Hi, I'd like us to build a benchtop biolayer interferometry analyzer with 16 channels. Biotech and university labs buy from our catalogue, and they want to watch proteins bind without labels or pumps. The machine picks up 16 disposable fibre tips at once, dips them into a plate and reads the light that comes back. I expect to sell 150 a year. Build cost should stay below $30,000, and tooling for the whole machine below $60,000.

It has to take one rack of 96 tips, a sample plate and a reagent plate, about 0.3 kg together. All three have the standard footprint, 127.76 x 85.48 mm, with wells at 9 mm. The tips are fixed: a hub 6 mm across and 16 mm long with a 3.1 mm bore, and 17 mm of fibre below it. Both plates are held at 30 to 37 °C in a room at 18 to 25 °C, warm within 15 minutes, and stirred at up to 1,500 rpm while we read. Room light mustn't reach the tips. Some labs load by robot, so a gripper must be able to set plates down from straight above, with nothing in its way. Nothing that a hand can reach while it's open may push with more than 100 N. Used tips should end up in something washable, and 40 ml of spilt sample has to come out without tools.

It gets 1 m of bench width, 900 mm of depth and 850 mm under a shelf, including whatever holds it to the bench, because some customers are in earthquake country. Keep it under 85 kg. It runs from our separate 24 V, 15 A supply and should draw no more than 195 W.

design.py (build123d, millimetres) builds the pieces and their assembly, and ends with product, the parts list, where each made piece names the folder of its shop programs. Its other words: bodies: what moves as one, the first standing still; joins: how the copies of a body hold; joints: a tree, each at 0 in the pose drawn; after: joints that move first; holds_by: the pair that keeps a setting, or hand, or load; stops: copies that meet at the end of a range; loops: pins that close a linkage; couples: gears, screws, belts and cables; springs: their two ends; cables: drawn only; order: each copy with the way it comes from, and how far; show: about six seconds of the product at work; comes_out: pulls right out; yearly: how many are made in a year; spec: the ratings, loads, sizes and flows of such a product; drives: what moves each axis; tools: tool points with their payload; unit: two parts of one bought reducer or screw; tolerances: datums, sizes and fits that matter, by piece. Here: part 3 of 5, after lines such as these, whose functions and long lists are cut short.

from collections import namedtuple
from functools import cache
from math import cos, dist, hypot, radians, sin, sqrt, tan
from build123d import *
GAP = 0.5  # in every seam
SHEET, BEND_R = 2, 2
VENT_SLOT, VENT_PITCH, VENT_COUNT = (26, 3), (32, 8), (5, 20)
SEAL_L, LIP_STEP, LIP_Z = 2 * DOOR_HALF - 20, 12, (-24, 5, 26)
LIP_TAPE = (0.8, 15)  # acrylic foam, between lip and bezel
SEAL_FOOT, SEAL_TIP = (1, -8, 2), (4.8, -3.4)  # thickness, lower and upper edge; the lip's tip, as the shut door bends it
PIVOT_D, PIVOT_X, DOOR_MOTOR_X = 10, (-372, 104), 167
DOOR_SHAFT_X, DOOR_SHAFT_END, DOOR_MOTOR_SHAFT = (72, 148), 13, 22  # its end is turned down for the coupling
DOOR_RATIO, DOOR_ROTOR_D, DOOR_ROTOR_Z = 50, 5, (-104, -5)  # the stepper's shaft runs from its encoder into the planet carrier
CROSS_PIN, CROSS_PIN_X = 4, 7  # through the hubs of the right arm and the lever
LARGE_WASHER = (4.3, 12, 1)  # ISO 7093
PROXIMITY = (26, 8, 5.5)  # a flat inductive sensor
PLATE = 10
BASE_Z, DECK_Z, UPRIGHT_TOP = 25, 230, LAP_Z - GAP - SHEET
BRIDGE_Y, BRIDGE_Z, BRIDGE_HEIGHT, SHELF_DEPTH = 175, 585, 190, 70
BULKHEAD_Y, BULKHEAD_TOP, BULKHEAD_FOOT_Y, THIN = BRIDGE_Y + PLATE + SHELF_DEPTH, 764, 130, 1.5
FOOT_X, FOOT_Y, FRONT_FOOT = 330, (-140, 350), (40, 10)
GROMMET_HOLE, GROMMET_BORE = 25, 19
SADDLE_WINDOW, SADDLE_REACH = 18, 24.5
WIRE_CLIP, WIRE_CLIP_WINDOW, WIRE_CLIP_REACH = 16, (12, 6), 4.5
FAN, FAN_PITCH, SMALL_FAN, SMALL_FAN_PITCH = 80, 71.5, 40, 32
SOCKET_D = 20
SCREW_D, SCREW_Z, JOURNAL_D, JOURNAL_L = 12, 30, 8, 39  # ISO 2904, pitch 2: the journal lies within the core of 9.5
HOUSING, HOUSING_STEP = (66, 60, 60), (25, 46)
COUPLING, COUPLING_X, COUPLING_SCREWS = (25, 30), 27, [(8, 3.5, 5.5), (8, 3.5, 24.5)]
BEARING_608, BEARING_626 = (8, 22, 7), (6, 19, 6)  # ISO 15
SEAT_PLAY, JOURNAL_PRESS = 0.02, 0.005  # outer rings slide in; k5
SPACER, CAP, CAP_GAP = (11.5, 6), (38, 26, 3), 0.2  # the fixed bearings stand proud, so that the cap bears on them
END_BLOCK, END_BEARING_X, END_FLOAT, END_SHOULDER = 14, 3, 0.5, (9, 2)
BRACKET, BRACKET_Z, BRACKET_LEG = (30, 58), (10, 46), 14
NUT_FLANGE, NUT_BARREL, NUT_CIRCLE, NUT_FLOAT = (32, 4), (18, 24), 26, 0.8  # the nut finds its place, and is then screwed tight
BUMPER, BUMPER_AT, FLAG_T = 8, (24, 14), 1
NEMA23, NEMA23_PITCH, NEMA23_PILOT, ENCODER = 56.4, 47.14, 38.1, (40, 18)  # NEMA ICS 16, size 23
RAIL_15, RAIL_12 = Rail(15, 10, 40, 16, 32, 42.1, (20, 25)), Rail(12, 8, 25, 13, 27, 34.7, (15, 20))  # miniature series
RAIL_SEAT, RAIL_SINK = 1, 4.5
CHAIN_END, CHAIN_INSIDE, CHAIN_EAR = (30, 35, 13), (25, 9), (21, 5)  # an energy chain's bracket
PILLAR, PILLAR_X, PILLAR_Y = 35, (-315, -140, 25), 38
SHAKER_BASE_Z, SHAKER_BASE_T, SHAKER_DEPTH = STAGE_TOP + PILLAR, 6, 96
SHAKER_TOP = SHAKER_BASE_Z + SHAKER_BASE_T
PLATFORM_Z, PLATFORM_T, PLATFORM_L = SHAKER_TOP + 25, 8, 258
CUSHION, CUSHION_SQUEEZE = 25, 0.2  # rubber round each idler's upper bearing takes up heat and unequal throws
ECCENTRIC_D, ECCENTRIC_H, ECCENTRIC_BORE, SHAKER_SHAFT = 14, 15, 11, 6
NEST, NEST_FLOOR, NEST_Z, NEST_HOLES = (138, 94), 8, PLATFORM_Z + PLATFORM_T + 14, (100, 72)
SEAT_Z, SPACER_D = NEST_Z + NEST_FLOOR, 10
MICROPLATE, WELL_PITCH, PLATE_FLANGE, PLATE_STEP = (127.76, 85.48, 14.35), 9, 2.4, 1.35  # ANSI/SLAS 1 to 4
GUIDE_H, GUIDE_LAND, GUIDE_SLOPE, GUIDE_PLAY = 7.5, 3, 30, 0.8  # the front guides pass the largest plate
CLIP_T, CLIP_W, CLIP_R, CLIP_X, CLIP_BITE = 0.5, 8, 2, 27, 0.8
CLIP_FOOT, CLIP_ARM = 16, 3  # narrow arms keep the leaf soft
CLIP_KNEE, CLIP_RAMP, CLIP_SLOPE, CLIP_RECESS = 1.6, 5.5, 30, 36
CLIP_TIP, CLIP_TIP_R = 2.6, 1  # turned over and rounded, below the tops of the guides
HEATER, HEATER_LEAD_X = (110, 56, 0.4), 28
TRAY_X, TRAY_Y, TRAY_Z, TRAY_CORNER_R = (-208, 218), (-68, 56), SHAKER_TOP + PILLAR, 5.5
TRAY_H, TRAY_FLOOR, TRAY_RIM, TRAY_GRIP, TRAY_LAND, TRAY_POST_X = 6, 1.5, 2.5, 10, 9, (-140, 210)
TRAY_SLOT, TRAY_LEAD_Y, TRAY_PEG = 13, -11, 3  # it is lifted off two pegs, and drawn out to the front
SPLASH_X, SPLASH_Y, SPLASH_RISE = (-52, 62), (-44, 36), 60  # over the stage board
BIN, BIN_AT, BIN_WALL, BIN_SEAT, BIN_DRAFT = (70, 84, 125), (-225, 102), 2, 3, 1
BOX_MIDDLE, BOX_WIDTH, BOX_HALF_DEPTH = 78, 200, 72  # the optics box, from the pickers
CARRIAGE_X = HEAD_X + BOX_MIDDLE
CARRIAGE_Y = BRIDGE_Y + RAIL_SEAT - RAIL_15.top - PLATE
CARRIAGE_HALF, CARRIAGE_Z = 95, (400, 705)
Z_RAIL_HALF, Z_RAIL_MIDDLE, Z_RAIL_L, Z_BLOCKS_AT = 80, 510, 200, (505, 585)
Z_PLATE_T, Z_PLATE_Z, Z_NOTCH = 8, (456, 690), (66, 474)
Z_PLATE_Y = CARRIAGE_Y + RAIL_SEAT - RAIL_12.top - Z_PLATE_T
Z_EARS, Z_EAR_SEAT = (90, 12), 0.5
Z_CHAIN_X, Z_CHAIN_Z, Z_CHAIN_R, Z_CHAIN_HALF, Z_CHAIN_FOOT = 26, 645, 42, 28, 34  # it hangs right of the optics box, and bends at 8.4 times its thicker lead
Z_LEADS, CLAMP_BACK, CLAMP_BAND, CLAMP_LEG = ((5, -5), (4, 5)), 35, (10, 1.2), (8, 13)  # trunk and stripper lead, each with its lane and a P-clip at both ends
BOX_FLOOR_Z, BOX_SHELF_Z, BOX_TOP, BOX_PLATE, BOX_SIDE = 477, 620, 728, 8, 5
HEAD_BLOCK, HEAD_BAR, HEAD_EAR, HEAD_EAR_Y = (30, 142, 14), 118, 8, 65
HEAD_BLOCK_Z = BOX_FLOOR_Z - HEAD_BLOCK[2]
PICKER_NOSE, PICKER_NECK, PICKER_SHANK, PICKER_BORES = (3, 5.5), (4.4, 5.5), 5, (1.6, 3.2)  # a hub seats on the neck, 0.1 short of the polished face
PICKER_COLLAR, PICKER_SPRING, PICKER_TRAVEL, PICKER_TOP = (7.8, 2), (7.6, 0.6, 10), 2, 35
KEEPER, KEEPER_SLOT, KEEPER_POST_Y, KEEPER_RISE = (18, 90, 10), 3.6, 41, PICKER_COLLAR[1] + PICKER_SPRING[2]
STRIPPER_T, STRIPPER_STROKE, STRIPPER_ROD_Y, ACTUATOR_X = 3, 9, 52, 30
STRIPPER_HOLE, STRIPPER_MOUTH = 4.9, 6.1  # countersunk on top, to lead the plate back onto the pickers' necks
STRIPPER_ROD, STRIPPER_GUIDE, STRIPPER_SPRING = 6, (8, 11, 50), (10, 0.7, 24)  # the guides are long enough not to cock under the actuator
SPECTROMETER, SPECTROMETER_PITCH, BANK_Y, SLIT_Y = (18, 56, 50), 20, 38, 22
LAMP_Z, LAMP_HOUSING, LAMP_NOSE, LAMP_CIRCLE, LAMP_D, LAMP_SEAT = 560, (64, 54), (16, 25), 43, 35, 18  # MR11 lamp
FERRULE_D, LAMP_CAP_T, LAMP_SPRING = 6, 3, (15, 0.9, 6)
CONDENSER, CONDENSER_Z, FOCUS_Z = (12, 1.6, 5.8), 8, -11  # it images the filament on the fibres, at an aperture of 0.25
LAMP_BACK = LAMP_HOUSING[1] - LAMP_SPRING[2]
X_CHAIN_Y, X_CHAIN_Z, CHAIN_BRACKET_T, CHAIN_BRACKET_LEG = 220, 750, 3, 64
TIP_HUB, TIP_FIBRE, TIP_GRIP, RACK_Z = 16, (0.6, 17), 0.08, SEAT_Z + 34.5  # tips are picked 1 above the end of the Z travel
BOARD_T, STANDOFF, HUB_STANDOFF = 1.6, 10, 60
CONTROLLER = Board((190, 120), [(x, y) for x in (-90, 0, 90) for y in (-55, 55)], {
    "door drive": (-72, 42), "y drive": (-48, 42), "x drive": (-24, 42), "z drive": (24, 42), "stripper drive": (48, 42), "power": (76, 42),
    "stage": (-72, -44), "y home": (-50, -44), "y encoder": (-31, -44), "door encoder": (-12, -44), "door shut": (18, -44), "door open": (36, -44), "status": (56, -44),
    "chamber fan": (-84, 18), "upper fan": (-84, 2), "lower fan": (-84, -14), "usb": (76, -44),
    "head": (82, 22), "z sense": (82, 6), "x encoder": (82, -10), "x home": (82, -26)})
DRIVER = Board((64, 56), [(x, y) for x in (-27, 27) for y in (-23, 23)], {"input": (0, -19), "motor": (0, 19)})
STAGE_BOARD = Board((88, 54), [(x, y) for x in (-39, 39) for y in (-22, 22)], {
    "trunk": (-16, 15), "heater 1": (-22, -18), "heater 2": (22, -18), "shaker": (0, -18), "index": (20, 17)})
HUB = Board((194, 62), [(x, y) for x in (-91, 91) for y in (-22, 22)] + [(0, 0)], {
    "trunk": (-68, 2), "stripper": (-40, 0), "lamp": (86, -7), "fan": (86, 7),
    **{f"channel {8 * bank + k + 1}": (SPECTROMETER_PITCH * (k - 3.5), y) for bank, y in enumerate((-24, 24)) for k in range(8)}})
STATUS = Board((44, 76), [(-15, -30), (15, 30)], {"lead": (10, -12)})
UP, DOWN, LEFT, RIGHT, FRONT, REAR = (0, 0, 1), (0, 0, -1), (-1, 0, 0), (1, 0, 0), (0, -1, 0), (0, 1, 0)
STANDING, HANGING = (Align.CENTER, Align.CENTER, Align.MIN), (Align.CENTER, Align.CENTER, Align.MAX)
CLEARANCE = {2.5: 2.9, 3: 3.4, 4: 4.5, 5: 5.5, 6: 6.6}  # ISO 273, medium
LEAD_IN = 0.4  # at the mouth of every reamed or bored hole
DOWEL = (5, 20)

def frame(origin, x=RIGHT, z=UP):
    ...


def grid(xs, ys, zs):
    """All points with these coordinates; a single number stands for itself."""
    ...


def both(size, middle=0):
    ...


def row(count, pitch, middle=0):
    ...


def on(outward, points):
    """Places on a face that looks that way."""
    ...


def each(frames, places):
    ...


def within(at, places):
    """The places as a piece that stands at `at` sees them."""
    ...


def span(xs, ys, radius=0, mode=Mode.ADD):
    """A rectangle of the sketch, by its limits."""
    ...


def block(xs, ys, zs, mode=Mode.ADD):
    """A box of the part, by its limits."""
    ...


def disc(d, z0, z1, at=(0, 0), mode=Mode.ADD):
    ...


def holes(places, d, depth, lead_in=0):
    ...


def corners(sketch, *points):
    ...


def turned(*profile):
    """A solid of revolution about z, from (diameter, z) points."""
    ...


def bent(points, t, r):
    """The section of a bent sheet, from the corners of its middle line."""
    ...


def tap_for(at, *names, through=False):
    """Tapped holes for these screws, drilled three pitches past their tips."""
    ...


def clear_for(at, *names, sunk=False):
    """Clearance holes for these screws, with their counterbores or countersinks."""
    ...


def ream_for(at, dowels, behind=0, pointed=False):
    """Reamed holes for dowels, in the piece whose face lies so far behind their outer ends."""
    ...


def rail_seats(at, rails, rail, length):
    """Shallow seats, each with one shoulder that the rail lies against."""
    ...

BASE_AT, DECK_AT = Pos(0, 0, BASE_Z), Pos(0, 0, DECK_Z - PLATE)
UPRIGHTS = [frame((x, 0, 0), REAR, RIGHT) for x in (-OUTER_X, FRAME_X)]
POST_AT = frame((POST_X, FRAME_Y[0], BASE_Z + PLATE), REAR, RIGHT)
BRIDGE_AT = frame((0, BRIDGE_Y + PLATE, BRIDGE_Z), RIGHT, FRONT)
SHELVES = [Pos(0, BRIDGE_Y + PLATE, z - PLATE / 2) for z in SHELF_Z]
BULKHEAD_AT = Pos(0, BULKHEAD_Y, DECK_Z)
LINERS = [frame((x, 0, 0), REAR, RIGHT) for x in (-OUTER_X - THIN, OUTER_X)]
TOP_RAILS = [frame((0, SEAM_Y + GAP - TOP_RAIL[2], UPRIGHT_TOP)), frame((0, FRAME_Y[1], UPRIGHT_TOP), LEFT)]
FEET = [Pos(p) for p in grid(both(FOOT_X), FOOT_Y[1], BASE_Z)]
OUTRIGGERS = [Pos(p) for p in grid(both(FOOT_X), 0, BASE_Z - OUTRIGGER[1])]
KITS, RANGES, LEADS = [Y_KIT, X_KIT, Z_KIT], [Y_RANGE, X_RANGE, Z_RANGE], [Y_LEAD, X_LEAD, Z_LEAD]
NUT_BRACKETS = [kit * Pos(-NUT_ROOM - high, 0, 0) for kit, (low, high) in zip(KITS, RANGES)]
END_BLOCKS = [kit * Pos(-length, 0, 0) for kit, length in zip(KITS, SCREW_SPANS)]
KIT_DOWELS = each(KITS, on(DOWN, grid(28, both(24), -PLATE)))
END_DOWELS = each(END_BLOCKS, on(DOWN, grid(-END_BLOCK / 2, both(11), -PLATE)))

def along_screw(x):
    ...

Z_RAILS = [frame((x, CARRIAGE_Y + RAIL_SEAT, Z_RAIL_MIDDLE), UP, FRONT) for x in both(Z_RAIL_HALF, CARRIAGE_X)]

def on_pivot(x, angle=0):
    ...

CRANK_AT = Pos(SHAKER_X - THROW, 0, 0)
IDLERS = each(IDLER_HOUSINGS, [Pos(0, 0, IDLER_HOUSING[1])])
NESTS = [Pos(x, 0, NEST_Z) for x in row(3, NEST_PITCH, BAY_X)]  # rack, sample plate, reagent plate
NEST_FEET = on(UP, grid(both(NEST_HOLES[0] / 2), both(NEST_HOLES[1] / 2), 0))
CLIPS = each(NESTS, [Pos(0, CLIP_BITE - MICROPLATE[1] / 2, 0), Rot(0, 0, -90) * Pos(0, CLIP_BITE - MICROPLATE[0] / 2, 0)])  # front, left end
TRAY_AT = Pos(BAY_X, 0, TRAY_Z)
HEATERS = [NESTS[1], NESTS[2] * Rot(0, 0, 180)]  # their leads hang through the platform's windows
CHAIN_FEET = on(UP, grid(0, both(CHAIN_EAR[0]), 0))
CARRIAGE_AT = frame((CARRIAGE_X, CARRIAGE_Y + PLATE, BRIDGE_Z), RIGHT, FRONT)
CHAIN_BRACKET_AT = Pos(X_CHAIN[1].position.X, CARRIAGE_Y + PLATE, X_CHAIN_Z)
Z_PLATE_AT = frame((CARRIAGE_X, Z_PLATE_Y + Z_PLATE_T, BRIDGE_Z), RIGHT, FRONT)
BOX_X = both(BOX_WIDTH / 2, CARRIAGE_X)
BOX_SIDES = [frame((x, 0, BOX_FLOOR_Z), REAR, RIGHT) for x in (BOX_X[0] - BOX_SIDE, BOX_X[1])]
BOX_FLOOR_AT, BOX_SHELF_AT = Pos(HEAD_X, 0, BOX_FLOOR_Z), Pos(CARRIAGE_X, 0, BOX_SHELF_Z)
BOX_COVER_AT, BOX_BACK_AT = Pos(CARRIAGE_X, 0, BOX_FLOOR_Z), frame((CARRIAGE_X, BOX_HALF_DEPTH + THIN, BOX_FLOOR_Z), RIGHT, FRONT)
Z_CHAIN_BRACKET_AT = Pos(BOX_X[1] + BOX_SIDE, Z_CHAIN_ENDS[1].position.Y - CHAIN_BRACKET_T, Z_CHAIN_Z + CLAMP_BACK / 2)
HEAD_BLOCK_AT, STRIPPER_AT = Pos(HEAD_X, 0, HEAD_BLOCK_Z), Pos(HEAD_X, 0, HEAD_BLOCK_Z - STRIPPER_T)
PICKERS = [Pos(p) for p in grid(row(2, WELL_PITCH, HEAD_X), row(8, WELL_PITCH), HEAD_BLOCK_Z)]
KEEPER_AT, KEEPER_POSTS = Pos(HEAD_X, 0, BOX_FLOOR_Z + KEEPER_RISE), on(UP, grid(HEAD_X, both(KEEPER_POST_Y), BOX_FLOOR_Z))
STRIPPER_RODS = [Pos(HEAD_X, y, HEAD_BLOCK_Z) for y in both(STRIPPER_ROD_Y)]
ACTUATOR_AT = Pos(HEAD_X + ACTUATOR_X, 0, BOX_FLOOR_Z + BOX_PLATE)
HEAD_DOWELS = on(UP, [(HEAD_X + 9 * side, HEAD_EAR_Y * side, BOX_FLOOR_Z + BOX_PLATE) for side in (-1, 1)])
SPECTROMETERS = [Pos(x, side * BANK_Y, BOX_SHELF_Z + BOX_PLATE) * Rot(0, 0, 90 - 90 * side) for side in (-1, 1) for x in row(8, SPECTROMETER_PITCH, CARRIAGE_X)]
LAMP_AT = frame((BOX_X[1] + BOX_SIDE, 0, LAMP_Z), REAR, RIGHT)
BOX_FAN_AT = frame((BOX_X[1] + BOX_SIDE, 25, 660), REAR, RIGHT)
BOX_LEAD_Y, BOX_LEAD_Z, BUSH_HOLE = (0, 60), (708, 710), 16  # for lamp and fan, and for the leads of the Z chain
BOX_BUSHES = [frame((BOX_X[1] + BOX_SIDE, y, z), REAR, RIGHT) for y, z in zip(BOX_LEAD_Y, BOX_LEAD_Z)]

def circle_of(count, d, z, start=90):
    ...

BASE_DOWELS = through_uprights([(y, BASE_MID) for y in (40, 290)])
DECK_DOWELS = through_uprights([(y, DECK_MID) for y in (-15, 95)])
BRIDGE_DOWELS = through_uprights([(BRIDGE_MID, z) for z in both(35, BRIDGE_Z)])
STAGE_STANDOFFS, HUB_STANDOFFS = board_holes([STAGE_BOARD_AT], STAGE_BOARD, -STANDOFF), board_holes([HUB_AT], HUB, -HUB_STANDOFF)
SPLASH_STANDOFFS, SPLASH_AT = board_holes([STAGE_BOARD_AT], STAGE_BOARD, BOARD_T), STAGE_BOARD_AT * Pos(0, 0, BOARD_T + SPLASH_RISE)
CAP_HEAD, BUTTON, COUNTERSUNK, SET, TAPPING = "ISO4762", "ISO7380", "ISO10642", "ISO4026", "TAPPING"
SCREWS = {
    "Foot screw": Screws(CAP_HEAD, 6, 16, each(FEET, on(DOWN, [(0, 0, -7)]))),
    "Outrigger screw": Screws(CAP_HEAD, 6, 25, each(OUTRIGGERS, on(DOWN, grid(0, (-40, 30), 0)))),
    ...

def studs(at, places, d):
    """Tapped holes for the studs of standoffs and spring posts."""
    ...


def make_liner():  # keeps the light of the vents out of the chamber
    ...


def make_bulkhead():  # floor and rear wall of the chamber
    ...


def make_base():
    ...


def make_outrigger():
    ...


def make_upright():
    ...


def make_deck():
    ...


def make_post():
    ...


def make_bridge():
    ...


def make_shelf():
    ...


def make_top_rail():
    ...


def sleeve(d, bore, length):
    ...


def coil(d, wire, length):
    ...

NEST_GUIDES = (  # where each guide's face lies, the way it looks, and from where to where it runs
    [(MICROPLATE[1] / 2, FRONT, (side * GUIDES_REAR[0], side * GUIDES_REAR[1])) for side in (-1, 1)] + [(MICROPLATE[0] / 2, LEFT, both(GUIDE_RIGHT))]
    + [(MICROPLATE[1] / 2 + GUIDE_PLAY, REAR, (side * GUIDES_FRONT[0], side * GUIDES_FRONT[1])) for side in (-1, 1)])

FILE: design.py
def guide_plane(reach, looks):
    """On the nest's floor, with x along the guide and y from its face into it."""
    return Plane(Vector(0, 0, NEST_FLOOR) - Vector(looks) * reach, x_dir=Vector(UP).cross(Vector(looks)), z_dir=UP)


def nest_body():
    """The nest, before its guides are bevelled."""
    with BuildPart() as nest:
        with BuildSketch():
            RectangleRounded(*NEST, 3)
            for clip in within(NESTS[1], CLIPS[2:4]):
                with Locations(clip * Pos(0, -10, 0)):
                    RectangleRounded(2 * CLIP_RECESS, 20, 3.5, mode=Mode.SUBTRACT)
        extrude(amount=NEST_FLOOR)
        for reach, looks, run in NEST_GUIDES:
            with BuildSketch(guide_plane(reach, looks)):
                span(run, (0, NEST[looks != LEFT] / 2 - reach))
            extrude(amount=GUIDE_H)
        clear_for(NESTS[1], "Plate nest screw, thread lock", sunk=True)
        tap_for(NESTS[1], "Clip screw, thread lock")
    return nest.part


@cache
def make_nest():  # ANSI/SLAS 1 footprint, of any size and corner radius that it allows; two clips press the plate against the rear and right guides
    with BuildPart() as nest:
        add(nest_body())
        for reach, looks, run in NEST_GUIDES:
            floor = guide_plane(reach, looks)
            with BuildSketch(Plane(floor.origin + floor.x_dir * min(run), x_dir=floor.y_dir, z_dir=floor.x_dir)):
                Polygon((0, GUIDE_LAND), ((GUIDE_H - GUIDE_LAND) * tan(radians(GUIDE_SLOPE)), GUIDE_H), (0, GUIDE_H), align=None)
            extrude(amount=max(run) - min(run), mode=Mode.SUBTRACT)
    return nest.part


@cache
def make_plate_clip():  # a leaf, held in its middle and drawn unbent; the plate's flange bends each finger out by 0.8, with 3 N
    leg, knee = -CLIP_T / 2, NEST_FLOOR + CLIP_KNEE
    brow, top = leg - CLIP_RAMP * tan(radians(CLIP_SLOPE)), knee + CLIP_RAMP
    upper = NEST_FLOOR - 0.5
    lower = upper - CLIP_ARM
    with BuildPart() as clip:
        with BuildSketch(*[Plane.YZ.offset(x) for x in both(CLIP_X)]):
            add(bent([(leg, lower), (leg, knee), (brow, top), (brow - CLIP_TIP, top)], CLIP_T, CLIP_R))
        extrude(amount=CLIP_W / 2, both=True)
        fillet(clip.edges().filter_by(Axis.Z).group_by(Axis.Y)[0], CLIP_TIP_R)
        block(both(CLIP_X), (-CLIP_T, 0), (lower, upper))
        block(both(CLIP_FOOT / 2), (-CLIP_T, 0), (0, upper))
        fillet(clip.edges().filter_by(Axis.Y).group_by(Axis.Z)[1].sort_by(Axis.X)[1:3], CLIP_R)
        clear_for(CLIPS[0], "Clip screw, thread lock")
    return clip.part


@cache
def make_nest_spacer():  # keeps the nest's heat from the platform
    return sleeve(SPACER_D, CLEARANCE[4], NEST_Z - PLATFORM_Z - PLATFORM_T)


@cache
def make_rack_spacer():
    return sleeve(SPACER_D, CLEARANCE[4], NEST_Z - SHAKER_TOP)


@cache
def make_drip_tray():  # a comb under all three nests that comes out without tools; its rimmed slots pass spacers and heater leads, and open behind the nests' rear guides
    (front, rear), half, peg_y = TRAY_Y, TRAY_SLOT / 2, -PILLAR_Y
    columns = [p.position.X for p in within(TRAY_AT, each(NESTS, NEST_FEET[::2]))]
    leads = [p.position.X for p in within(TRAY_AT, each(HEATERS, [Pos(HEATER_LEAD_X, 0, 0)]))]
    with BuildPart() as tray:
        with BuildSketch() as outline:
            span(TRAY_X, TRAY_Y)
            for x in columns:
                SlotCenterPoint((x, rear), (x, -NEST_HOLES[1] / 2), TRAY_SLOT, mode=Mode.SUBTRACT)
            for x, column in zip(leads, columns[3:5]):
                span((min(x, column) - half, max(x, column) + half), (TRAY_LEAD_Y, rear + TRAY_SLOT), half, Mode.SUBTRACT)
            elbows = corners(outline, (columns[3] - half, TRAY_LEAD_Y), (columns[4] + half, TRAY_LEAD_Y))
            fillet([*outline.vertices().group_by(Axis.Y)[0], *outline.vertices().group_by(Axis.Y)[-1], *elbows], TRAY_CORNER_R)
        extrude(amount=TRAY_H)
        with BuildSketch(Plane.XY.offset(TRAY_FLOOR)) as basin:
            offset(outline.sketch, -TRAY_RIM)
            span(TRAY_X, (front, front + TRAY_GRIP), mode=Mode.SUBTRACT)
            span((TRAY_POST_X[1] - TRAY_LAND / 2, TRAY_X[1]), both(TRAY_LAND / 2, peg_y), mode=Mode.SUBTRACT)  # lands for the pegs; the right one joins the rim
            fillet([*basin.vertices().group_by(Axis.Y)[0], *corners(basin, *[(TRAY_X[1] - TRAY_RIM, edge) for edge in both(TRAY_LAND / 2, peg_y)])], 3.5)
            with Locations((TRAY_POST_X[0], peg_y)):
                Circle(TRAY_LAND / 2, mode=Mode.SUBTRACT)
        extrude(amount=TRAY_H, mode=Mode.SUBTRACT)
        holes(on(UP, grid(TRAY_POST_X, peg_y, TRAY_H)), CLEARANCE[4], TRAY_H)
    return tray.part


@cache
def make_splash_cover():  # keeps the sensors' drips off the stage board
    with BuildPart() as cover:
        with BuildSketch():
            span(SPLASH_X, SPLASH_Y, 4)
        extrude(amount=THIN)
        clear_for(SPLASH_AT, "Splash cover screw")
    return cover.part


def bin_body(inset=0):
    """The bin as a solid, `inset` under its skin."""
    with BuildPart() as body:
        with BuildSketch(Plane.XY.offset(inset)):
            RectangleRounded(BIN[0] - 2 * inset, BIN[1] - 2 * inset, 8 - inset)
        extrude(amount=BIN[2] - inset, taper=-BIN_DRAFT)
        fillet(body.edges().group_by(Axis.Z)[0], 1.25 * BIN_WALL - 0.75 * inset)
    return body.part


@cache
def make_waste_bin():  # polypropylene, so that it can be washed and disinfected
    with BuildPart() as waste:
        add(bin_body())
        add(bin_body(BIN_WALL), mode=Mode.SUBTRACT)
    return waste.part


# ================================================================ Carriage and head
@cache
def make_x_carriage():
    (low, high), ear_x, ear_z = (z - BRIDGE_Z for z in CARRIAGE_Z), Z_CHAIN_X + Z_CHAIN_HALF - CARRIAGE_X, Z_CHAIN_Z - CHAIN_END[0] / 2 - BRIDGE_Z
    with BuildPart() as carriage:
        with BuildSketch() as outline:
            span(both(CARRIAGE_HALF), (low, high))
            span((0, ear_x), (ear_z, high))  # carries the Z chain
            fillet(outline.vertices(), 7)
            span(both(55), (-170, -122), 10, Mode.SUBTRACT)
        extrude(amount=PLATE)
        rail_seats(CARRIAGE_AT, Z_RAILS, RAIL_12, Z_RAIL_L)
        tap_for(CARRIAGE_AT, "Z rail screw", "Chain bracket screw", "Chain end screw", "Cable clamp screw", through=True)
        clear_for(CARRIAGE_AT, "X block screw", "X bracket screw", sunk=True)
        clear_for(CARRIAGE_AT, "Housing screw", "End block screw")
        ream_for(CARRIAGE_AT, KIT_DOWELS + END_DOWELS)
    return carriage.part


@cache
def make_chain_bracket():
    mid = CHAIN_BRACKET_T / 2
    with BuildPart() as bracket:
        with BuildSketch(Plane.YZ):
            add(bent([(mid, -CHAIN_BRACKET_LEG), (mid, -mid), (X_CHAIN_Y - CARRIAGE_Y - PLATE + CHAIN_EAR[0] + 6, -mid)], CHAIN_BRACKET_T, 4))
        extrude(amount=20, both=True)
        clear_for(CHAIN_BRACKET_AT, "Chain bracket screw")
        tap_for(CHAIN_BRACKET_AT, "Chain end screw")
    return bracket.part


@cache
def make_z_chain_bracket():
    mid = CHAIN_BRACKET_T / 2
    with BuildPart() as bracket:
        with BuildSketch():
            add(bent([(mid, Z_CHAIN_FOOT), (mid, mid), (Z_CHAIN_X + Z_CHAIN_HALF - BOX_X[1] - BOX_SIDE, mid)], CHAIN_BRACKET_T, 4))
        extrude(amount=Z_CHAIN_HALF, both=True)
        clear_for(Z_CHAIN_BRACKET_AT, "Z chain bracket screw")
        tap_for(Z_CHAIN_BRACKET_AT, "Chain end screw", "Cable clamp screw")
    return bracket.part


@cache
def make_z_plate():
    low, high = (z - BRIDGE_Z for z in Z_PLATE_Z)
    with BuildPart() as plate:
        with BuildSketch():
            span(both(BOX_WIDTH / 2), (low, high))
            span(both(Z_NOTCH[0] / 2), (Z_NOTCH[1] - BRIDGE_Z, high + 20), 6.5, Mode.SUBTRACT)
        extrude(amount=Z_PLATE_T)
        with BuildSketch(Plane.XY.offset(Z_PLATE_T)):  # the seat of the nut bracket's ears, open at the top
            span(both(Z_EARS[0] / 2 + 4), (-BRACKET[0] / 2 - 4, high + 20), 4.5)
        extrude(amount=-Z_EAR_SEAT, mode=Mode.SUBTRACT)
        clear_for(Z_PLATE_AT, "Z block screw", sunk=True)
        tap_for(Z_PLATE_AT, "Z bracket screw", "Box hanger screw")
    return plate.part


def box_side(side):
    at, rear, high = BOX_SIDES[side], Z_PLATE_Y + Z_PLATE_T, BOX_TOP - BOX_FLOOR_Z
    with BuildPart() as plate:
        with BuildSketch() as outline:
            span((-BOX_HALF_DEPTH - THIN, rear), (0, high))
            chamfer(corners(outline, (rear, high)), 40)
            fillet(corners(outline, (-BOX_HALF_DEPTH, high)), BEND_R + THIN)
            span((BOX_HALF_DEPTH + 14, Z_PLATE_Y - 12), (25, 185), 10, Mode.SUBTRACT)
        extrude(amount=BOX_SIDE)
        clear_for(at, "Box hanger screw", "Box side screw")
        if side:
            holes(within(at, [LAMP_AT]), LAMP_NOSE[0] + 0.4, BOX_SIDE)
            holes(within(at, [BOX_FAN_AT]), SMALL_FAN - 4, BOX_SIDE)
            holes(within(at, BOX_BUSHES), BUSH_HOLE, BOX_SIDE)
            clear_for(at, "Lamp housing screw")
            tap_for(at, "Box fan screw", "Z chain bracket screw")
    return plate.part


@cache
def make_box_left_side():
    return box_side(0)


@cache
def make_box_right_side():
    return box_side(1)

@cache
def make_box_floor():
    with BuildPart() as floor:
        with BuildSketch():
            span(both(BOX_WIDTH / 2, BOX_MIDDLE), both(BOX_HALF_DEPTH))
            span(both(10), both(HEAD_BAR / 2), 5, Mode.SUBTRACT)
        extrude(amount=BOX_PLATE)
        holes(within(BOX_FLOOR_AT, [ACTUATOR_AT]), 22.1, BOX_PLATE, LEAD_IN)  # NEMA 11 pilot
        clear_for(BOX_FLOOR_AT, "Head block screw", "Actuator screw")
        tap_for(BOX_FLOOR_AT, "Box side screw", "Box cover screw", "Box back screw")
        ream_for(BOX_FLOOR_AT, HEAD_DOWELS)
    return floor.part


@cache
def make_spectrometer_shelf():
    with BuildPart() as shelf:
        with BuildSketch():
            Rectangle(BOX_WIDTH, 2 * BOX_HALF_DEPTH)
            with Locations(*[(x, 0) for x in both(45)]):
                SlotOverall(60, 14, mode=Mode.SUBTRACT)
        extrude(amount=BOX_PLATE)
        holes(within(BOX_SHELF_AT, each(SPECTROMETERS, [Pos(0, SLIT_Y - BANK_Y, 0)])), 6.6, BOX_PLATE)  # SMA 905 barrels
        clear_for(BOX_SHELF_AT, "Spectrometer screw")
        tap_for(BOX_SHELF_AT, "Box side screw", "Box cover screw", "Box back screw")
        studs(BOX_SHELF_AT, HUB_STANDOFFS, 3)
    return shelf.part


@cache
def make_box_cover():
    front, top = -BOX_HALF_DEPTH - THIN / 2, BOX_TOP - BOX_FLOOR_Z - THIN / 2
    with BuildPart() as cover:
        with BuildSketch(Plane.YZ):
            add(bent([(front, -2), (front, top), (BOX_HALF_DEPTH + THIN, top)], THIN, BEND_R))
        extrude(amount=BOX_WIDTH / 2 - GAP, both=True)
        clear_for(BOX_COVER_AT, "Box cover screw")
    return cover.part


@cache
def make_box_back():
    with BuildPart() as back:
        with BuildSketch():
            span(both(BOX_WIDTH / 2 - GAP), (-2, BOX_TOP - BOX_FLOOR_Z - THIN - GAP))
            with Locations((0, 182)):
                with GridLocations(*VENT_PITCH, 5, 5):
                    Rectangle(*VENT_SLOT, mode=Mode.SUBTRACT)
        extrude(amount=THIN)
        clear_for(BOX_BACK_AT, "Box back screw")
    return back.part


@cache
def make_head_block():
    wide, long, high = HEAD_BLOCK
    top = Pos(0, 0, high)
    with BuildPart() as head:
        Box(wide, long, high, align=STANDING)
        chamfer(head.edges().filter_by(Axis.Z), 2)
        for side in (-1, 1):  # the ears stand back from the bar
            block(both(wide), (side * HEAD_BAR / 2, side * long), (0, high - HEAD_EAR), mode=Mode.SUBTRACT)
        holes(within(HEAD_BLOCK_AT, each(PICKERS, [top])), PICKER_SHANK, high, LEAD_IN)
        holes(within(HEAD_BLOCK_AT, each(STRIPPER_RODS, [top])), STRIPPER_GUIDE[0], high, LEAD_IN)
        studs(HEAD_BLOCK_AT, KEEPER_POSTS, 3)
        tap_for(HEAD_BLOCK_AT, "Head block screw")
        ream_for(HEAD_BLOCK_AT, HEAD_DOWELS, BOX_PLATE)
    return head.part


@cache
def make_picker():  # the two legs of a fibre channel are bonded into its bore and polished with the nose
    (nose, reach), (neck, drop), (collar, thick), (narrow, wide) = PICKER_NOSE, PICKER_NECK, PICKER_COLLAR, PICKER_BORES
    shank, seat, face, guide = PICKER_SHANK - 0.03, HEAD_BLOCK[2], -drop - reach, PICKER_SPRING[0] - 2 * PICKER_SPRING[1] - 0.4
    stop = seat + KEEPER_RISE - PICKER_TRAVEL
    return turned((narrow, face), (nose - 0.6, face), (nose, face + 0.6), (nose, -drop), (neck, -drop), (neck, 0), (shank, 0.5), (shank, seat), (collar, seat),
                  (collar, seat + thick), (guide, seat + thick), (guide, stop), (shank, stop), (shank, PICKER_TOP - 0.3), (shank - 0.6, PICKER_TOP),
                  (wide, PICKER_TOP), (wide, 3), (narrow, 2.4))


@cache
def make_picker_spring():  # each picker seats its hub with 7 to 9 N, whatever the rack's height
    return coil(*PICKER_SPRING)


@cache
def make_picker_keeper():  # backs the springs, and takes a stall of the Z drive with 90 MPa; the fibres are laid in through its slots
    wide, long, thick = KEEPER
    with BuildPart() as keeper:
        with BuildSketch():
            RectangleRounded(wide, long, 3)
            for picker in within(KEEPER_AT, PICKERS):
                x, y, _ = picker.position
                with Locations((x, y)):
                    Circle(PICKER_SHANK / 2 + 0.15, mode=Mode.SUBTRACT)
                span((x, 3 * x), both(KEEPER_SLOT / 2, y), mode=Mode.SUBTRACT)
        extrude(amount=thick)
        clear_for(KEEPER_AT, "Keeper screw, thread lock")
    return keeper.part


@cache
def make_stripper_plate():
    with BuildPart() as plate:
        with BuildSketch() as outline:
            Rectangle(24, 2 * STRIPPER_ROD_Y + 16)
            span((0, ACTUATOR_X + 8), both(14))
            fillet(outline.vertices(), 5)
        extrude(amount=STRIPPER_T)
        holes(within(STRIPPER_AT, PICKERS), STRIPPER_HOLE, STRIPPER_T, (STRIPPER_MOUTH - STRIPPER_HOLE) / 2)
        clear_for(STRIPPER_AT, "Stripper screw, thread lock")
    return plate.part


@cache
def make_stripper_guide():  # pressed into the head block, down to its shoulder
    spigot, (d, length), seat = STRIPPER_GUIDE[0] + 0.04, STRIPPER_GUIDE[1:], HEAD_BLOCK[2]
    return turned((STRIPPER_ROD, 0.5), (spigot - 0.8, 0.5), (spigot, 1.2), (spigot, seat), (d, seat), (d, length - 0.3), (d - 0.6, length), (STRIPPER_ROD, length))


@cache
def make_stripper_rod():  # its shoulder ends the stroke on the guide
    d, shoulder, head = STRIPPER_ROD - 0.1, STRIPPER_GUIDE[2] + STRIPPER_STROKE, STRIPPER_GUIDE[2] + STRIPPER_SPRING[2]
    with BuildPart() as rod:
        add(turned((0, 0), (d - 0.6, 0), (d, 0.3), (d, shoulder), (8, shoulder), (8, head), (11, head), (11, head + 2.6), (10.2, head + 3), (0, head + 3)))
        tap_for(STRIPPER_RODS[0], "Stripper screw, thread lock")
    return rod.part


@cache
def make_stripper_spring():
    return coil(*STRIPPER_SPRING)


LAMP_FINS, LAMP_ROOT, LAMP_GROOVE, LAMP_THROAT = row(5, 6, 25), 50, 3, (28, 10)
LAMP_CELL = (CONDENSER[0] + 0.1, CONDENSER[0] - 1.5)  # round the condenser, and the clear way under it


@cache
def make_lamp_housing():
    (d, length), (nose, reach), bore, (cell, clear) = LAMP_HOUSING, LAMP_NOSE, LAMP_D + 0.4, LAMP_CELL
    with BuildPart() as housing:
        add(turned((FERRULE_D, -reach), (nose - 1, -reach), (nose, 0.5 - reach), (nose, 0), (d - 1, 0), (d, 0.5), (d, length - 0.5), (d - 1, length),
                   (bore, length), (bore, LAMP_SEAT), (LAMP_THROAT[0], LAMP_SEAT), LAMP_THROAT,
                   (cell, LAMP_THROAT[1]), (cell, CONDENSER_Z), (clear, CONDENSER_Z), (clear, 0), (FERRULE_D, 0)))
        for z in LAMP_FINS:
            with Locations((0, 0, z - LAMP_GROOVE / 2)):
                add(coil(d + 2, (d + 2 - LAMP_ROOT) / 2, LAMP_GROOVE), mode=Mode.SUBTRACT)
        tap_for(LAMP_AT, "Lamp housing screw", "Lamp cap screw")
        holes(within(LAMP_AT, SCREWS["Ferrule set screw"].places), 3, nose / 2)
    return housing.part


@cache
def make_lamp_spring():  # keeps the lamp on its seat, whatever its length and heat
    return coil(*LAMP_SPRING)


@cache
def make_lamp_cap():
    with BuildPart() as cap:
        with BuildSketch():
            Circle(LAMP_HOUSING[0] / 2 - 4)
            Circle(5.3, mode=Mode.SUBTRACT)
            with PolarLocations(13, 6):
                Circle(2.75, mode=Mode.SUBTRACT)
        extrude(amount=LAMP_CAP_T)
        clear_for(LAMP_AT * Pos(0, 0, LAMP_HOUSING[1]), "Lamp cap screw")
    return cap.part


# ================================================================ Boards
def bare_board(board):
    with BuildPart() as bare:
        with BuildSketch():
            Rectangle(*board.size)
            with Locations(*board.holes):
                Circle(1.6, mode=Mode.SUBTRACT)
        extrude(amount=BOARD_T)
    return bare.part


@cache
def make_controller_board():
    return bare_board(CONTROLLER)


@cache
def make_driver_board():
    return bare_board(DRIVER)


@cache
def make_stage_board():
    return bare_board(STAGE_BOARD)


@cache
def make_hub_board():
    return bare_board(HUB)


@cache
def make_status_board():
    return bare_board(STATUS)


# ================================================================ Bought parts, to their catalogue sizes
def hex_socket(key, top, depth):
    with BuildSketch(Plane.XY.offset(top)) as socket:
        RegularPolygon(key / 2, 6, major_radius=False)
    extrude(socket.sketch, amount=-depth, mode=Mode.SUBTRACT)


@cache
def make_screw(standard, d, length):
    tip = [(0, -length), (0.8 * d, -length), (d, 0.1 * d - length)]
    key = {2.5: 2, 2.9: 2, 3: 2.5, 4: 3, 5: 4, 6: 5}[d]
    if standard == CAP_HEAD:
        head = {2.5: 4.5, 3: 5.5, 4: 7, 5: 8.5, 6: 10}[d]
        profile, top = [(d, 0), (head, 0), (head, 0.9 * d), (head - 0.2 * d, d), (0, d)], d
    elif standard == BUTTON:
        top, key = 0.55 * d, key - 0.5
        profile = [(d, 0), (1.9 * d, 0), (1.9 * d, 0.15 * top), (1.55 * d, 0.62 * top), (0.85 * d, top), (0, top)]
    elif standard == TAPPING:
        tip, top = [(0, -length), (0.6, -length), (d, 0.8 * d - length)], 2.4
        profile = [(d, 0), (5.5, 0), (5.5, 1.4), (3.6, top), (0, top)]
    elif standard == COUNTERSUNK:
        profile, top, key = [(d, -0.62 * d), (2.24 * d, 0), (0, 0)], 0, key - 0.5
    else:
        profile, top, key = [(d, 0), (0, 0)], 0, d / 2
    with BuildPart() as screw:
        add(turned(*tip, *profile))
        hex_socket(key, top, 0.42 * d)
    return screw.part


def screws(name):
    s = SCREWS[name]
    return [p * make_screw(s.standard, s.d, s.length) for p in s.places]


@cache
def make_pin(d, length):
    return turned((0, 0), (0.8 * d, 0), (d, 0.1 * d), (d, length - 0.1 * d), (0.8 * d, length), (0, length))


def dowels(places):
    return [p * Pos(0, 0, -DOWEL[1]) * make_pin(*DOWEL) for p in places]


@cache
def make_spring_pin(length):  # ISO 8752, heavy duty, as it lies in its hole
    d = CROSS_PIN + 0.05
    with BuildPart() as pin:
        add(turned((d - 1.6, 0), (d - 0.8, 0), (d, -0.75), (d, 0.75 - length), (d - 0.8, -length), (d - 1.6, -length)))
        block(both(0.25), (-d, 0), (-length, 0), mode=Mode.SUBTRACT)
    return pin.part


@cache
def make_standoff(d, length):
    with BuildPart() as standoff:
        with BuildSketch():
            RegularPolygon({3: 5.5, 4: 7}[d] / 2, 6, major_radius=False)
        extrude(amount=length)
        disc(d, -6, 0)
        holes(on(UP, [(0, 0, length)]), d, 8)
    return standoff.part


@cache
def make_foot():
    return turned((6.4, 0), (50, 0), (44, -22), (39, -BASE_Z), (13, -BASE_Z), (13, -7), (6.4, -7))


@cache
def make_bumper(d, high):
    return turned((0, 0), (d, 0), (0.84 * d, -high), (0, -high))


@cache
def make_door_seal():  # its thin lip presses on the door's edge with 0.1 N
    (thick, low, high), (y, z) = SEAL_FOOT, SEAL_TIP
    with BuildPart() as seal:
        with BuildSketch(Plane.YZ):
            Polygon((LIP_STEP, low), (LIP_STEP, high), (LIP_STEP - 0.7, high), (y, z), (y + 0.5, z - 0.5), (LIP_STEP - thick, high - 1.1), (LIP_STEP - thick, low), align=None)
        extrude(amount=SEAL_L / 2, both=True)
    return seal.part


@cache
def make_lip_tape():
    (thick, wide), top = LIP_TAPE, LIP_Z[2] - 1
    with BuildPart() as tape:
        block(both(SEAL_L / 2), (0, thick), (top - wide, top))
    return tape.part


@cache
def make_large_washer():
    bore, d, thick = LARGE_WASHER
    return coil(d, (d - bore) / 2, thick)


@cache
def make_cushion():
    return coil(CUSHION, (CUSHION - BEARING_626[1] + CUSHION_SQUEEZE) / 2, BEARING_626[2])


@cache
def make_grommet():
    return turned((GROMMET_BORE, -2.5), (GROMMET_HOLE - 1, -2.5), (GROMMET_HOLE + 2.4, -0.6), (GROMMET_HOLE + 2.4, 0), (GROMMET_HOLE, 0), (GROMMET_HOLE, THIN),
                  (GROMMET_HOLE + 5, THIN), (GROMMET_HOLE + 5, THIN + 2.5), (GROMMET_BORE, THIN + 2.5))


@cache
def make_cable_bush(d, t):
    bore = d - 3
    return turned((bore, 1.5), (d + 3, 1.5), (d + 3, 0), (d, 0), (d, -t), (d + 1, -t), (d - 1, -t - 2.5), (bore, -t - 2.5))


@cache
def make_wire_saddle():
    wide = SADDLE_WINDOW + 4
    with BuildPart() as saddle:
        block(both(wide / 2), both(10), (0, 2))
        block(both(wide / 2), both(2), (0, SADDLE_REACH + wide / 2))
        block(both(SADDLE_WINDOW / 2), both(2), both(SADDLE_WINDOW / 2, SADDLE_REACH), mode=Mode.SUBTRACT)
        block(both(0.5), both(2), (SADDLE_REACH, SADDLE_REACH + wide), mode=Mode.SUBTRACT)  # the leads are pressed in here
    return saddle.part


@cache
def make_wire_clip():
    wide, high = WIRE_CLIP_WINDOW
    with BuildPart() as clip:
        block(both(WIRE_CLIP / 2), both(WIRE_CLIP / 2), (0, WIRE_CLIP_REACH - high / 2))
        block(both(WIRE_CLIP / 2), both(3), (0, 2 * WIRE_CLIP_REACH))
        block(both(wide / 2), both(3), both(high / 2, WIRE_CLIP_REACH), mode=Mode.SUBTRACT)
        block(both(0.5), both(3), (WIRE_CLIP_REACH, 2 * WIRE_CLIP_REACH), mode=Mode.SUBTRACT)  # the leads are pressed in here
    return clip.part


@cache
def make_cable_clamp(d):  # a P-clip, drawn shut on its lead
    (wide, thick), (hole, end) = CLAMP_BAND, CLAMP_LEG
    with BuildPart() as clamp:
        with BuildSketch(Plane.XZ):
            span((0, d / 2 + end), (0, 2 * thick))
            with Locations((0, d / 2 + thick)):
                Circle(d / 2 + thick)
                Circle(d / 2, mode=Mode.SUBTRACT)
        extrude(amount=wide / 2, both=True)
        fillet(clamp.edges().filter_by(Axis.Z).group_by(Axis.X)[-1], 0.4 * wide)
        holes(on(UP, [(d / 2 + hole, 0, 2 * thick)]), 4.4, 2 * thick)
    return clamp.part


@cache
def make_bearing_inner(bore, outside, width):
    return coil(bore + 0.32 * (outside - bore), 0.16 * (outside - bore), width)


@cache
def make_bearing_outer(bore, outside, width):
    inside = bore + 0.32 * (outside - bore) + 0.6
    return turned((inside, 0), (outside - 0.6, 0), (outside, 0.3), (outside, width - 0.3), (outside - 0.6, width), (inside, width))


@cache
def make_bush():
    return turned((PIVOT_D + 0.04, 1), (18, 1), (18, 0), (PIVOT_D + 2, 0), (PIVOT_D + 2, -8.2), (PIVOT_D + 1.4, -9), (PIVOT_D + 0.04, -9))


def rail_bar(rail, length, play=0):
    w, waist, h = rail.width / 2 + play, 0.42 * rail.width + play, rail.height
    with BuildPart() as bar:
        with BuildSketch(Plane.YZ):
            Polygon((0, -play), (w, -play), (w, 0.45 * h), (waist, 0.58 * h), (waist, 0.68 * h), (w, 0.8 * h), (w, h + play), (0, h + play), align=None)
            mirror(about=Plane.YZ)
        extrude(amount=length / 2, both=True)
    return bar.part


@cache
def make_rail(rail, length):
    with BuildPart() as bar:
        add(rail_bar(rail, length))
        mouths = on(UP, grid(row(length // rail.pitch, rail.pitch), 0, rail.height))
        holes(mouths, 3.5, rail.height)
        holes(mouths, 6, RAIL_SINK)
    return bar.part


@cache
def make_rail_block(rail):
    with BuildPart() as carriage:
        block(both(0.315 * rail.block_length), both(rail.block_width / 2), (rail.top / 4, rail.top))
        block(both(rail.block_length / 2), both(rail.block_width / 2 - 0.5), (rail.top / 4, rail.top - 0.6))  # end caps with wipers
        add(rail_bar(rail, rail.block_length, 0.15), mode=Mode.SUBTRACT)
        holes(on(UP, grid(both(rail.holes[0] / 2), both(rail.holes[1] / 2), rail.top)), 3, 3.8)
    return carriage.part


@cache
def make_axis_motor():  # its shaft points to +z, its leads leave toward -x
    with BuildPart() as motor:
        block(both(NEMA23 / 2), both(NEMA23 / 2), (-56, 0))
        chamfer(motor.edges().filter_by(Axis.Z), 2)
        for x, y, z in grid(both(NEMA23 / 2), both(NEMA23 / 2), 0):
            block(both(9.4, x), both(9.4, y), (-56, -5), mode=Mode.SUBTRACT)
        disc(NEMA23_PILOT, 0, 1.6)
        disc(ENCODER[0], -56 - ENCODER[1], -56)
        block((-NEMA23 / 2 - 4, 0), both(8), (-53, -43))
        block((-ENCODER[0] / 2 - 4, 0), both(7), (-70, -61))
        holes(on(UP, grid(both(NEMA23_PITCH / 2), both(NEMA23_PITCH / 2), 0)), 5.2, 5)
        holes(on(UP, [(0, 0, 1.6)]), JOURNAL_D + 0.1, 20)
    return motor.part


@cache
def make_motor_shaft(d, length):  # with a flat toward +x
    with BuildPart() as shaft:
        disc(d, -15, length)
        block((d / 2 - 0.5, d), both(d), (5, length), mode=Mode.SUBTRACT)
    return shaft.part


@cache
def make_coupling(middle):  # two slit hubs, and between them a spider or the case of a wrap spring
    d, length = COUPLING
    with BuildPart() as coupling:
        add(turned((JOURNAL_D, 0), (d, 0), (d, 11), (middle, 11), (middle, length - 11), (d, length - 11), (d, length), (JOURNAL_D, length)))
        for x, y, z in COUPLING_SCREWS:
            block((0, d), both(0.5), both(5.5, z), mode=Mode.SUBTRACT)
            holes(on(REAR, [(x, d / 2, z)]), 5.9, d / 2 - y)
        holes(on(REAR, COUPLING_SCREWS), CLEARANCE[3], 3.5)
        holes(on(REAR, COUPLING_SCREWS), 3, d)
    return coupling.part


@cache
def make_nut(d, flats, high):
    with BuildPart() as nut:
        with BuildSketch():
            RegularPolygon(flats / 2, 6, major_radius=False)
            Circle(d / 2, mode=Mode.SUBTRACT)
        extrude(amount=high)
    return nut.part


@cache
def make_lead_screw(length):
    end, pin, (shoulder, relief) = CAP_GAP - length - END_BEARING_X, BEARING_626[0] + JOURNAL_PRESS, END_SHOULDER
    return turned((0, JOURNAL_L), (JOURNAL_D - 1, JOURNAL_L), (JOURNAL_D, JOURNAL_L - 0.5), (JOURNAL_D, 0), (SCREW_D, 0), (SCREW_D, end + relief),
                  (shoulder, end + relief), (shoulder, end), (pin, end), (pin, end - 6.5), (pin - 1, end - 7), (0, end - 7))


@cache
def make_lead_nut():
    with BuildPart() as nut:
        disc(NUT_FLANGE[0], 0, NUT_FLANGE[1])
        disc(NUT_BARREL[0], -NUT_BARREL[1], 0)
        disc(SCREW_D + 0.1, -NUT_BARREL[1], NUT_FLANGE[1], mode=Mode.SUBTRACT)
        holes(circle_of(3, NUT_CIRCLE, NUT_FLANGE[1]), 3 + NUT_FLOAT, NUT_FLANGE[1])
    return nut.part


@cache
def make_home_sensor():
    with BuildPart() as sensor:
        block(both(3.5), both(15.5), (0, 3))
        block(both(3.5), both(7), (0, 14))
        block(both(3.5), both(2.5), (4.5, 14), mode=Mode.SUBTRACT)
        holes(on(UP, grid(0, both(12), 3)), CLEARANCE[3], 3)
    return sensor.part


@cache
def make_proximity_sensor():
    with BuildPart() as sensor:
        Box(*PROXIMITY, align=STANDING)
        mouths = on(UP, grid(both(8), 0, PROXIMITY[2]))
        holes(mouths, CLEARANCE[3], PROXIMITY[2])
        holes(mouths, 6, 3)
    return sensor.part


@cache
def make_door_motor():
    with BuildPart() as motor:
        block(both(21), both(21), (-90, -56))
        chamfer(motor.edges().filter_by(Axis.Z), 4)
        add(turned((JOURNAL_D + 0.1, 2.5), (25, 2.5), (25, 0), (41.8, 0), (41.8, -56), (0, -56), (0, -16), (JOURNAL_D + 0.1, -16)))  # gearbox
        disc(32, -108, -90)  # encoder
        holes(circle_of(4, 35, 0, 45), 4, 8)
        disc(DOOR_ROTOR_D + 0.1, DOOR_ROTOR_Z[0] - 0.1, 0, mode=Mode.SUBTRACT)
    return motor.part


@cache
def make_door_rotor():
    with BuildPart() as rotor:
        disc(DOOR_ROTOR_D, *DOOR_ROTOR_Z)
    return rotor.part


@cache
def make_door_output():  # the planet carrier's shaft, in which the sun's end runs
    with BuildPart() as output:
        add(make_motor_shaft(JOURNAL_D, DOOR_MOTOR_SHAFT))
        disc(DOOR_ROTOR_D + 0.1, DOOR_ROTOR_Z[0], DOOR_ROTOR_Z[1] + 0.1, mode=Mode.SUBTRACT)
    return output.part


@cache
def make_spring_post():
    return turned((0, -6), (4, -6), (4, 0), (8, 0), (8, 9.5), (4.5, 10.5), (4.5, 13), (8, 14), (8, 16), (0, 16))


def square_motor(side, length, pitch, screw, shaft):
    with BuildPart() as motor:
        block(both(side / 2), both(side / 2), (-length, 0))
        chamfer(motor.edges().filter_by(Axis.Z), 0.08 * side)
        disc(22, 0, 2)
        holes(on(UP, grid(both(pitch / 2), both(pitch / 2), 0)), screw, 5.5)
        holes(on(UP, [(0, 0, 2)]), shaft + 0.1, 27)
    return motor.part


@cache
def make_shaker_motor():
    return square_motor(42, 40, 31, 3, SHAKER_SHAFT)


@cache
def make_actuator():
    return square_motor(28, 46, 23, 2.5, 6)


@cache
def make_actuator_rod():
    reach = BOX_FLOOR_Z + BOX_PLATE - HEAD_BLOCK_Z
    return turned((0, -20), (6, -20), (6, reach), (3, reach), (3, reach - 7), (0, reach - 7))


@cache
def make_heater():
    with BuildPart() as heater:
        Box(*HEATER, align=HANGING)
        block(both(4, HEATER_LEAD_X), both(6), (-4.6, 0))  # thermistor, thermal fuse and leads
    return heater.part


@cache
def make_fan(size, thick, pitch, hole):
    with BuildPart() as fan:
        with BuildSketch():
            RectangleRounded(size, size, size / 16)
            Circle(size / 2 - 2, mode=Mode.SUBTRACT)
            Circle(size / 5)
        extrude(amount=thick)
        with BuildSketch():
            Rectangle(size - 2, 2)
            Rectangle(2, size - 2)
        extrude(amount=1.5)
        for k in range(7):
            with Locations(Rot(0, 0, 360 * k / 7) * Pos(0.31 * size, 0, 0.55 * thick) * Rot(45, 0, 0)):
                Box(0.28 * size, 0.7 * thick, 1)
        holes(on(UP, grid(both(pitch / 2), both(pitch / 2), thick)), hole, thick)
    return fan.part


@cache
def make_socket(mouth):
    with BuildPart() as socket:
        add(turned((0, -18), (SOCKET_D, -18), (SOCKET_D, 0), (SOCKET_D + 5, 0), (SOCKET_D + 5, 2.5), (0, 2.5)))
        if mouth == "usb":
            block(both(4.3), both(4), (-7, 2.5), mode=Mode.SUBTRACT)  # USB type B
        else:
            holes(on(UP, [(0, 0, 2.5)]), 14, 3)
            holes(circle_of(4, 8, 0, 45), 2.4, 9)
    return socket.part


@cache
def make_socket_nut():
    with BuildPart() as nut:
        with BuildSketch():
            RegularPolygon(12, 6, major_radius=False)
            Circle(SOCKET_D / 2, mode=Mode.SUBTRACT)
        extrude(amount=-4)
    return nut.part


@cache
def make_chain_end():
    with BuildPart() as end:
        Box(*CHAIN_END, align=STANDING)
        block(both(6), both(CHAIN_EAR[0] + 3.5), (0, CHAIN_EAR[1]))
        block(both(CHAIN_END[0]), both(CHAIN_INSIDE[0] / 2), both(CHAIN_INSIDE[1] / 2, CHAIN_END[2] / 2), mode=Mode.SUBTRACT)
        holes(each([Pos(0, 0, CHAIN_EAR[1])], CHAIN_FEET), CLEARANCE[3], CHAIN_EAR[1])
    return end.part


@cache
def make_spectrometer():
    with BuildPart() as module:
        Box(*SPECTROMETER, align=STANDING)
        chamfer(module.edges().filter_by(Axis.Z), 1)
        disc(6.35, -BOX_PLATE - 8, 0, (0, SLIT_Y - BANK_Y))  # SMA 905 entrance
        block(both(5), both(3, 14), (SPECTROMETER[2], SPECTROMETER[2] + 4))  # its socket
        holes(on(DOWN, [(0, 16, 0)]), 3, 6)
    return module.part


@cache
def make_lamp():
    back = LAMP_BACK
    return turned((0, LAMP_SEAT), (LAMP_D, LAMP_SEAT), (LAMP_D, LAMP_SEAT + 2), (31, LAMP_SEAT + 10), (17, back - 8), (17, back), (10, back), (10, back + 12), (0, back + 12))


@cache
def make_condenser():
    d, edge, middle = CONDENSER
    with BuildPart() as lens:
        with BuildSketch(Plane.XZ):
            with BuildLine():
                TangentArc((0, middle), (d / 2, edge), tangent=(1, 0))
                Polyline((d / 2, edge), (d / 2, 0), (0, 0), (0, middle))
            make_face()
        revolve(axis=Axis.Z)
    return lens.part


@cache
def make_ferrule():
    reach = LAMP_NOSE[1]
    return turned((0, FOCUS_Z), (FERRULE_D - 0.04, FOCUS_Z), (FERRULE_D - 0.04, -reach), (12, -reach), (12, -reach - 12), (0, -reach - 12))


WELLS = grid(row(12, WELL_PITCH), row(8, WELL_PITCH), 0)


@cache
def make_microplate():  # ANSI/SLAS 1 to 4
    long, wide, high = MICROPLATE
    with BuildPart() as plate:
        with BuildSketch():
            RectangleRounded(long, wide, 3.2)
        extrude(amount=PLATE_FLANGE)
        with BuildSketch():
            RectangleRounded(long - 2 * PLATE_STEP, wide - 2 * PLATE_STEP, 2)
        extrude(amount=high)
        holes(on(UP, [(x, y, high) for x, y, z in WELLS]), 6.9, high - 3)
    return plate.part


@cache
def make_biosensor():  # a polypropylene hub with a coated fibre; z = 0 is the hub's mouth, whose three arms hold on a picker with 1.3 N
    (fibre, reach), lip, bore = TIP_FIBRE, PICKER_NOSE[0] - TIP_GRIP, PICKER_NOSE[0] + 0.1
    with BuildPart() as tip:
        add(turned((lip + 0.6, 0), (6, 0), (6, -6), (4, -6), (4, 2 - TIP_HUB), (fibre, -TIP_HUB), (fibre, -TIP_HUB - reach), (0, -TIP_HUB - reach),
                   (0, -5.6), (bore, -5.6), (bore, -1.6), (lip, -1.6), (lip, -0.6)))
        with PolarLocations(2.2, 3):
            Box(2.4, 0.5, 5, align=HANGING, mode=Mode.SUBTRACT)
    return tip.part


@cache
def make_sensor_rack():  # with the 80 sensors that the head has not yet taken
    long, wide, high = MICROPLATE
    deck = RACK_Z - SEAT_Z - high
    with BuildPart() as rack:
        block(both(long / 2 + 1), both(wide / 2 - 4), (-3, deck))
        for x in both(long / 2 - 4):  # its corners reach round the plate's
            block(both(5, x), both(wide / 2 + 0.5), (-3, 2))
        block(both(long / 2 - PLATE_STEP + 0.1), both(wide / 2 - PLATE_STEP + 0.1), (-3, 0), mode=Mode.SUBTRACT)
        block(both(long / 2 - 6), both(wide / 2 - 6), (0, deck - 2), mode=Mode.SUBTRACT)
        holes(on(UP, [(x, y, deck) for x, y, z in WELLS[:16]]), 4.3, 2)
        with Locations(*[(x, y, deck + 6) for x, y, z in WELLS[16:]]):
            add(make_biosensor())
    return rack.part


# ================================================================ Places of the pieces that stand more than once
def on_screws(*xs):
    """Places on each lead screw, measured from its shoulder."""
    return each(KITS, [along_screw(x - CAP_GAP) for x in xs])


MOTORS = each(KITS, [along_screw(HOUSING[0]) * Rot(180, 0, 0) * Rot(0, 0, 180)])
FIXED_BEARINGS = on_screws(0, BEARING_608[2])
END_BEARINGS = each(END_BLOCKS, [along_screw(-END_BEARING_X - BEARING_626[2])])
IDLER_BEARINGS = each(IDLERS, [Pos(0, 0, -BEARING_626[2]), Pos(0, 0, -2 * BEARING_626[2])])
LEAD_NUTS = each(NUT_BRACKETS, [along_screw(-BRACKET[0] / 2) * Rot(180, 0, 0)])
BUMPERS = [p for kit, end in zip(KITS, END_BLOCKS) for p in (kit * frame((0, *BUMPER_AT), REAR, RIGHT), end * frame((0, *BUMPER_AT), REAR, LEFT))]
DOOR_MOTOR_AT = on_pivot(DOOR_MOTOR_X + PLATE) * Rot(180, 0, 0)
SHAKER_MOTOR_AT = CRANK_AT * Pos(0, 0, SHAKER_BASE_Z)
TIP_Z = HEAD_BLOCK_Z - PICKER_NECK[1]

if __name__ == "__main__":
    assembly = Compound(children=[
        BASE_AT * make_base(),  # Base-1
        *[p * make_foot() for p in FEET],  # Foot
        *[p * make_outrigger() for p in OUTRIGGERS],  # Outrigger
        *[p * Pos(0, FOOT_Y[0], 0) * make_bumper(*FRONT_FOOT) for p in OUTRIGGERS],  # Front foot
        *[p * make_upright() for p in UPRIGHTS],  # Upright
        POST_AT * make_post(),  # Post-1
        DECK_AT * make_deck(),  # Deck-1
        BRIDGE_AT * make_bridge(),  # Bridge-1
        *[p * make_shelf() for p in SHELVES],  # Shelf
        *[p * make_top_rail() for p in TOP_RAILS],  # Top rail
        BULKHEAD_AT * make_bulkhead(),  # Bulkhead-1
        *[p * make_liner() for p in LINERS],  # Liner
        *dowels(BASE_DOWELS),  # Base dowel
        *dowels(DECK_DOWELS),  # Deck dowel
        *dowels(BRIDGE_DOWELS),  # Bridge dowel
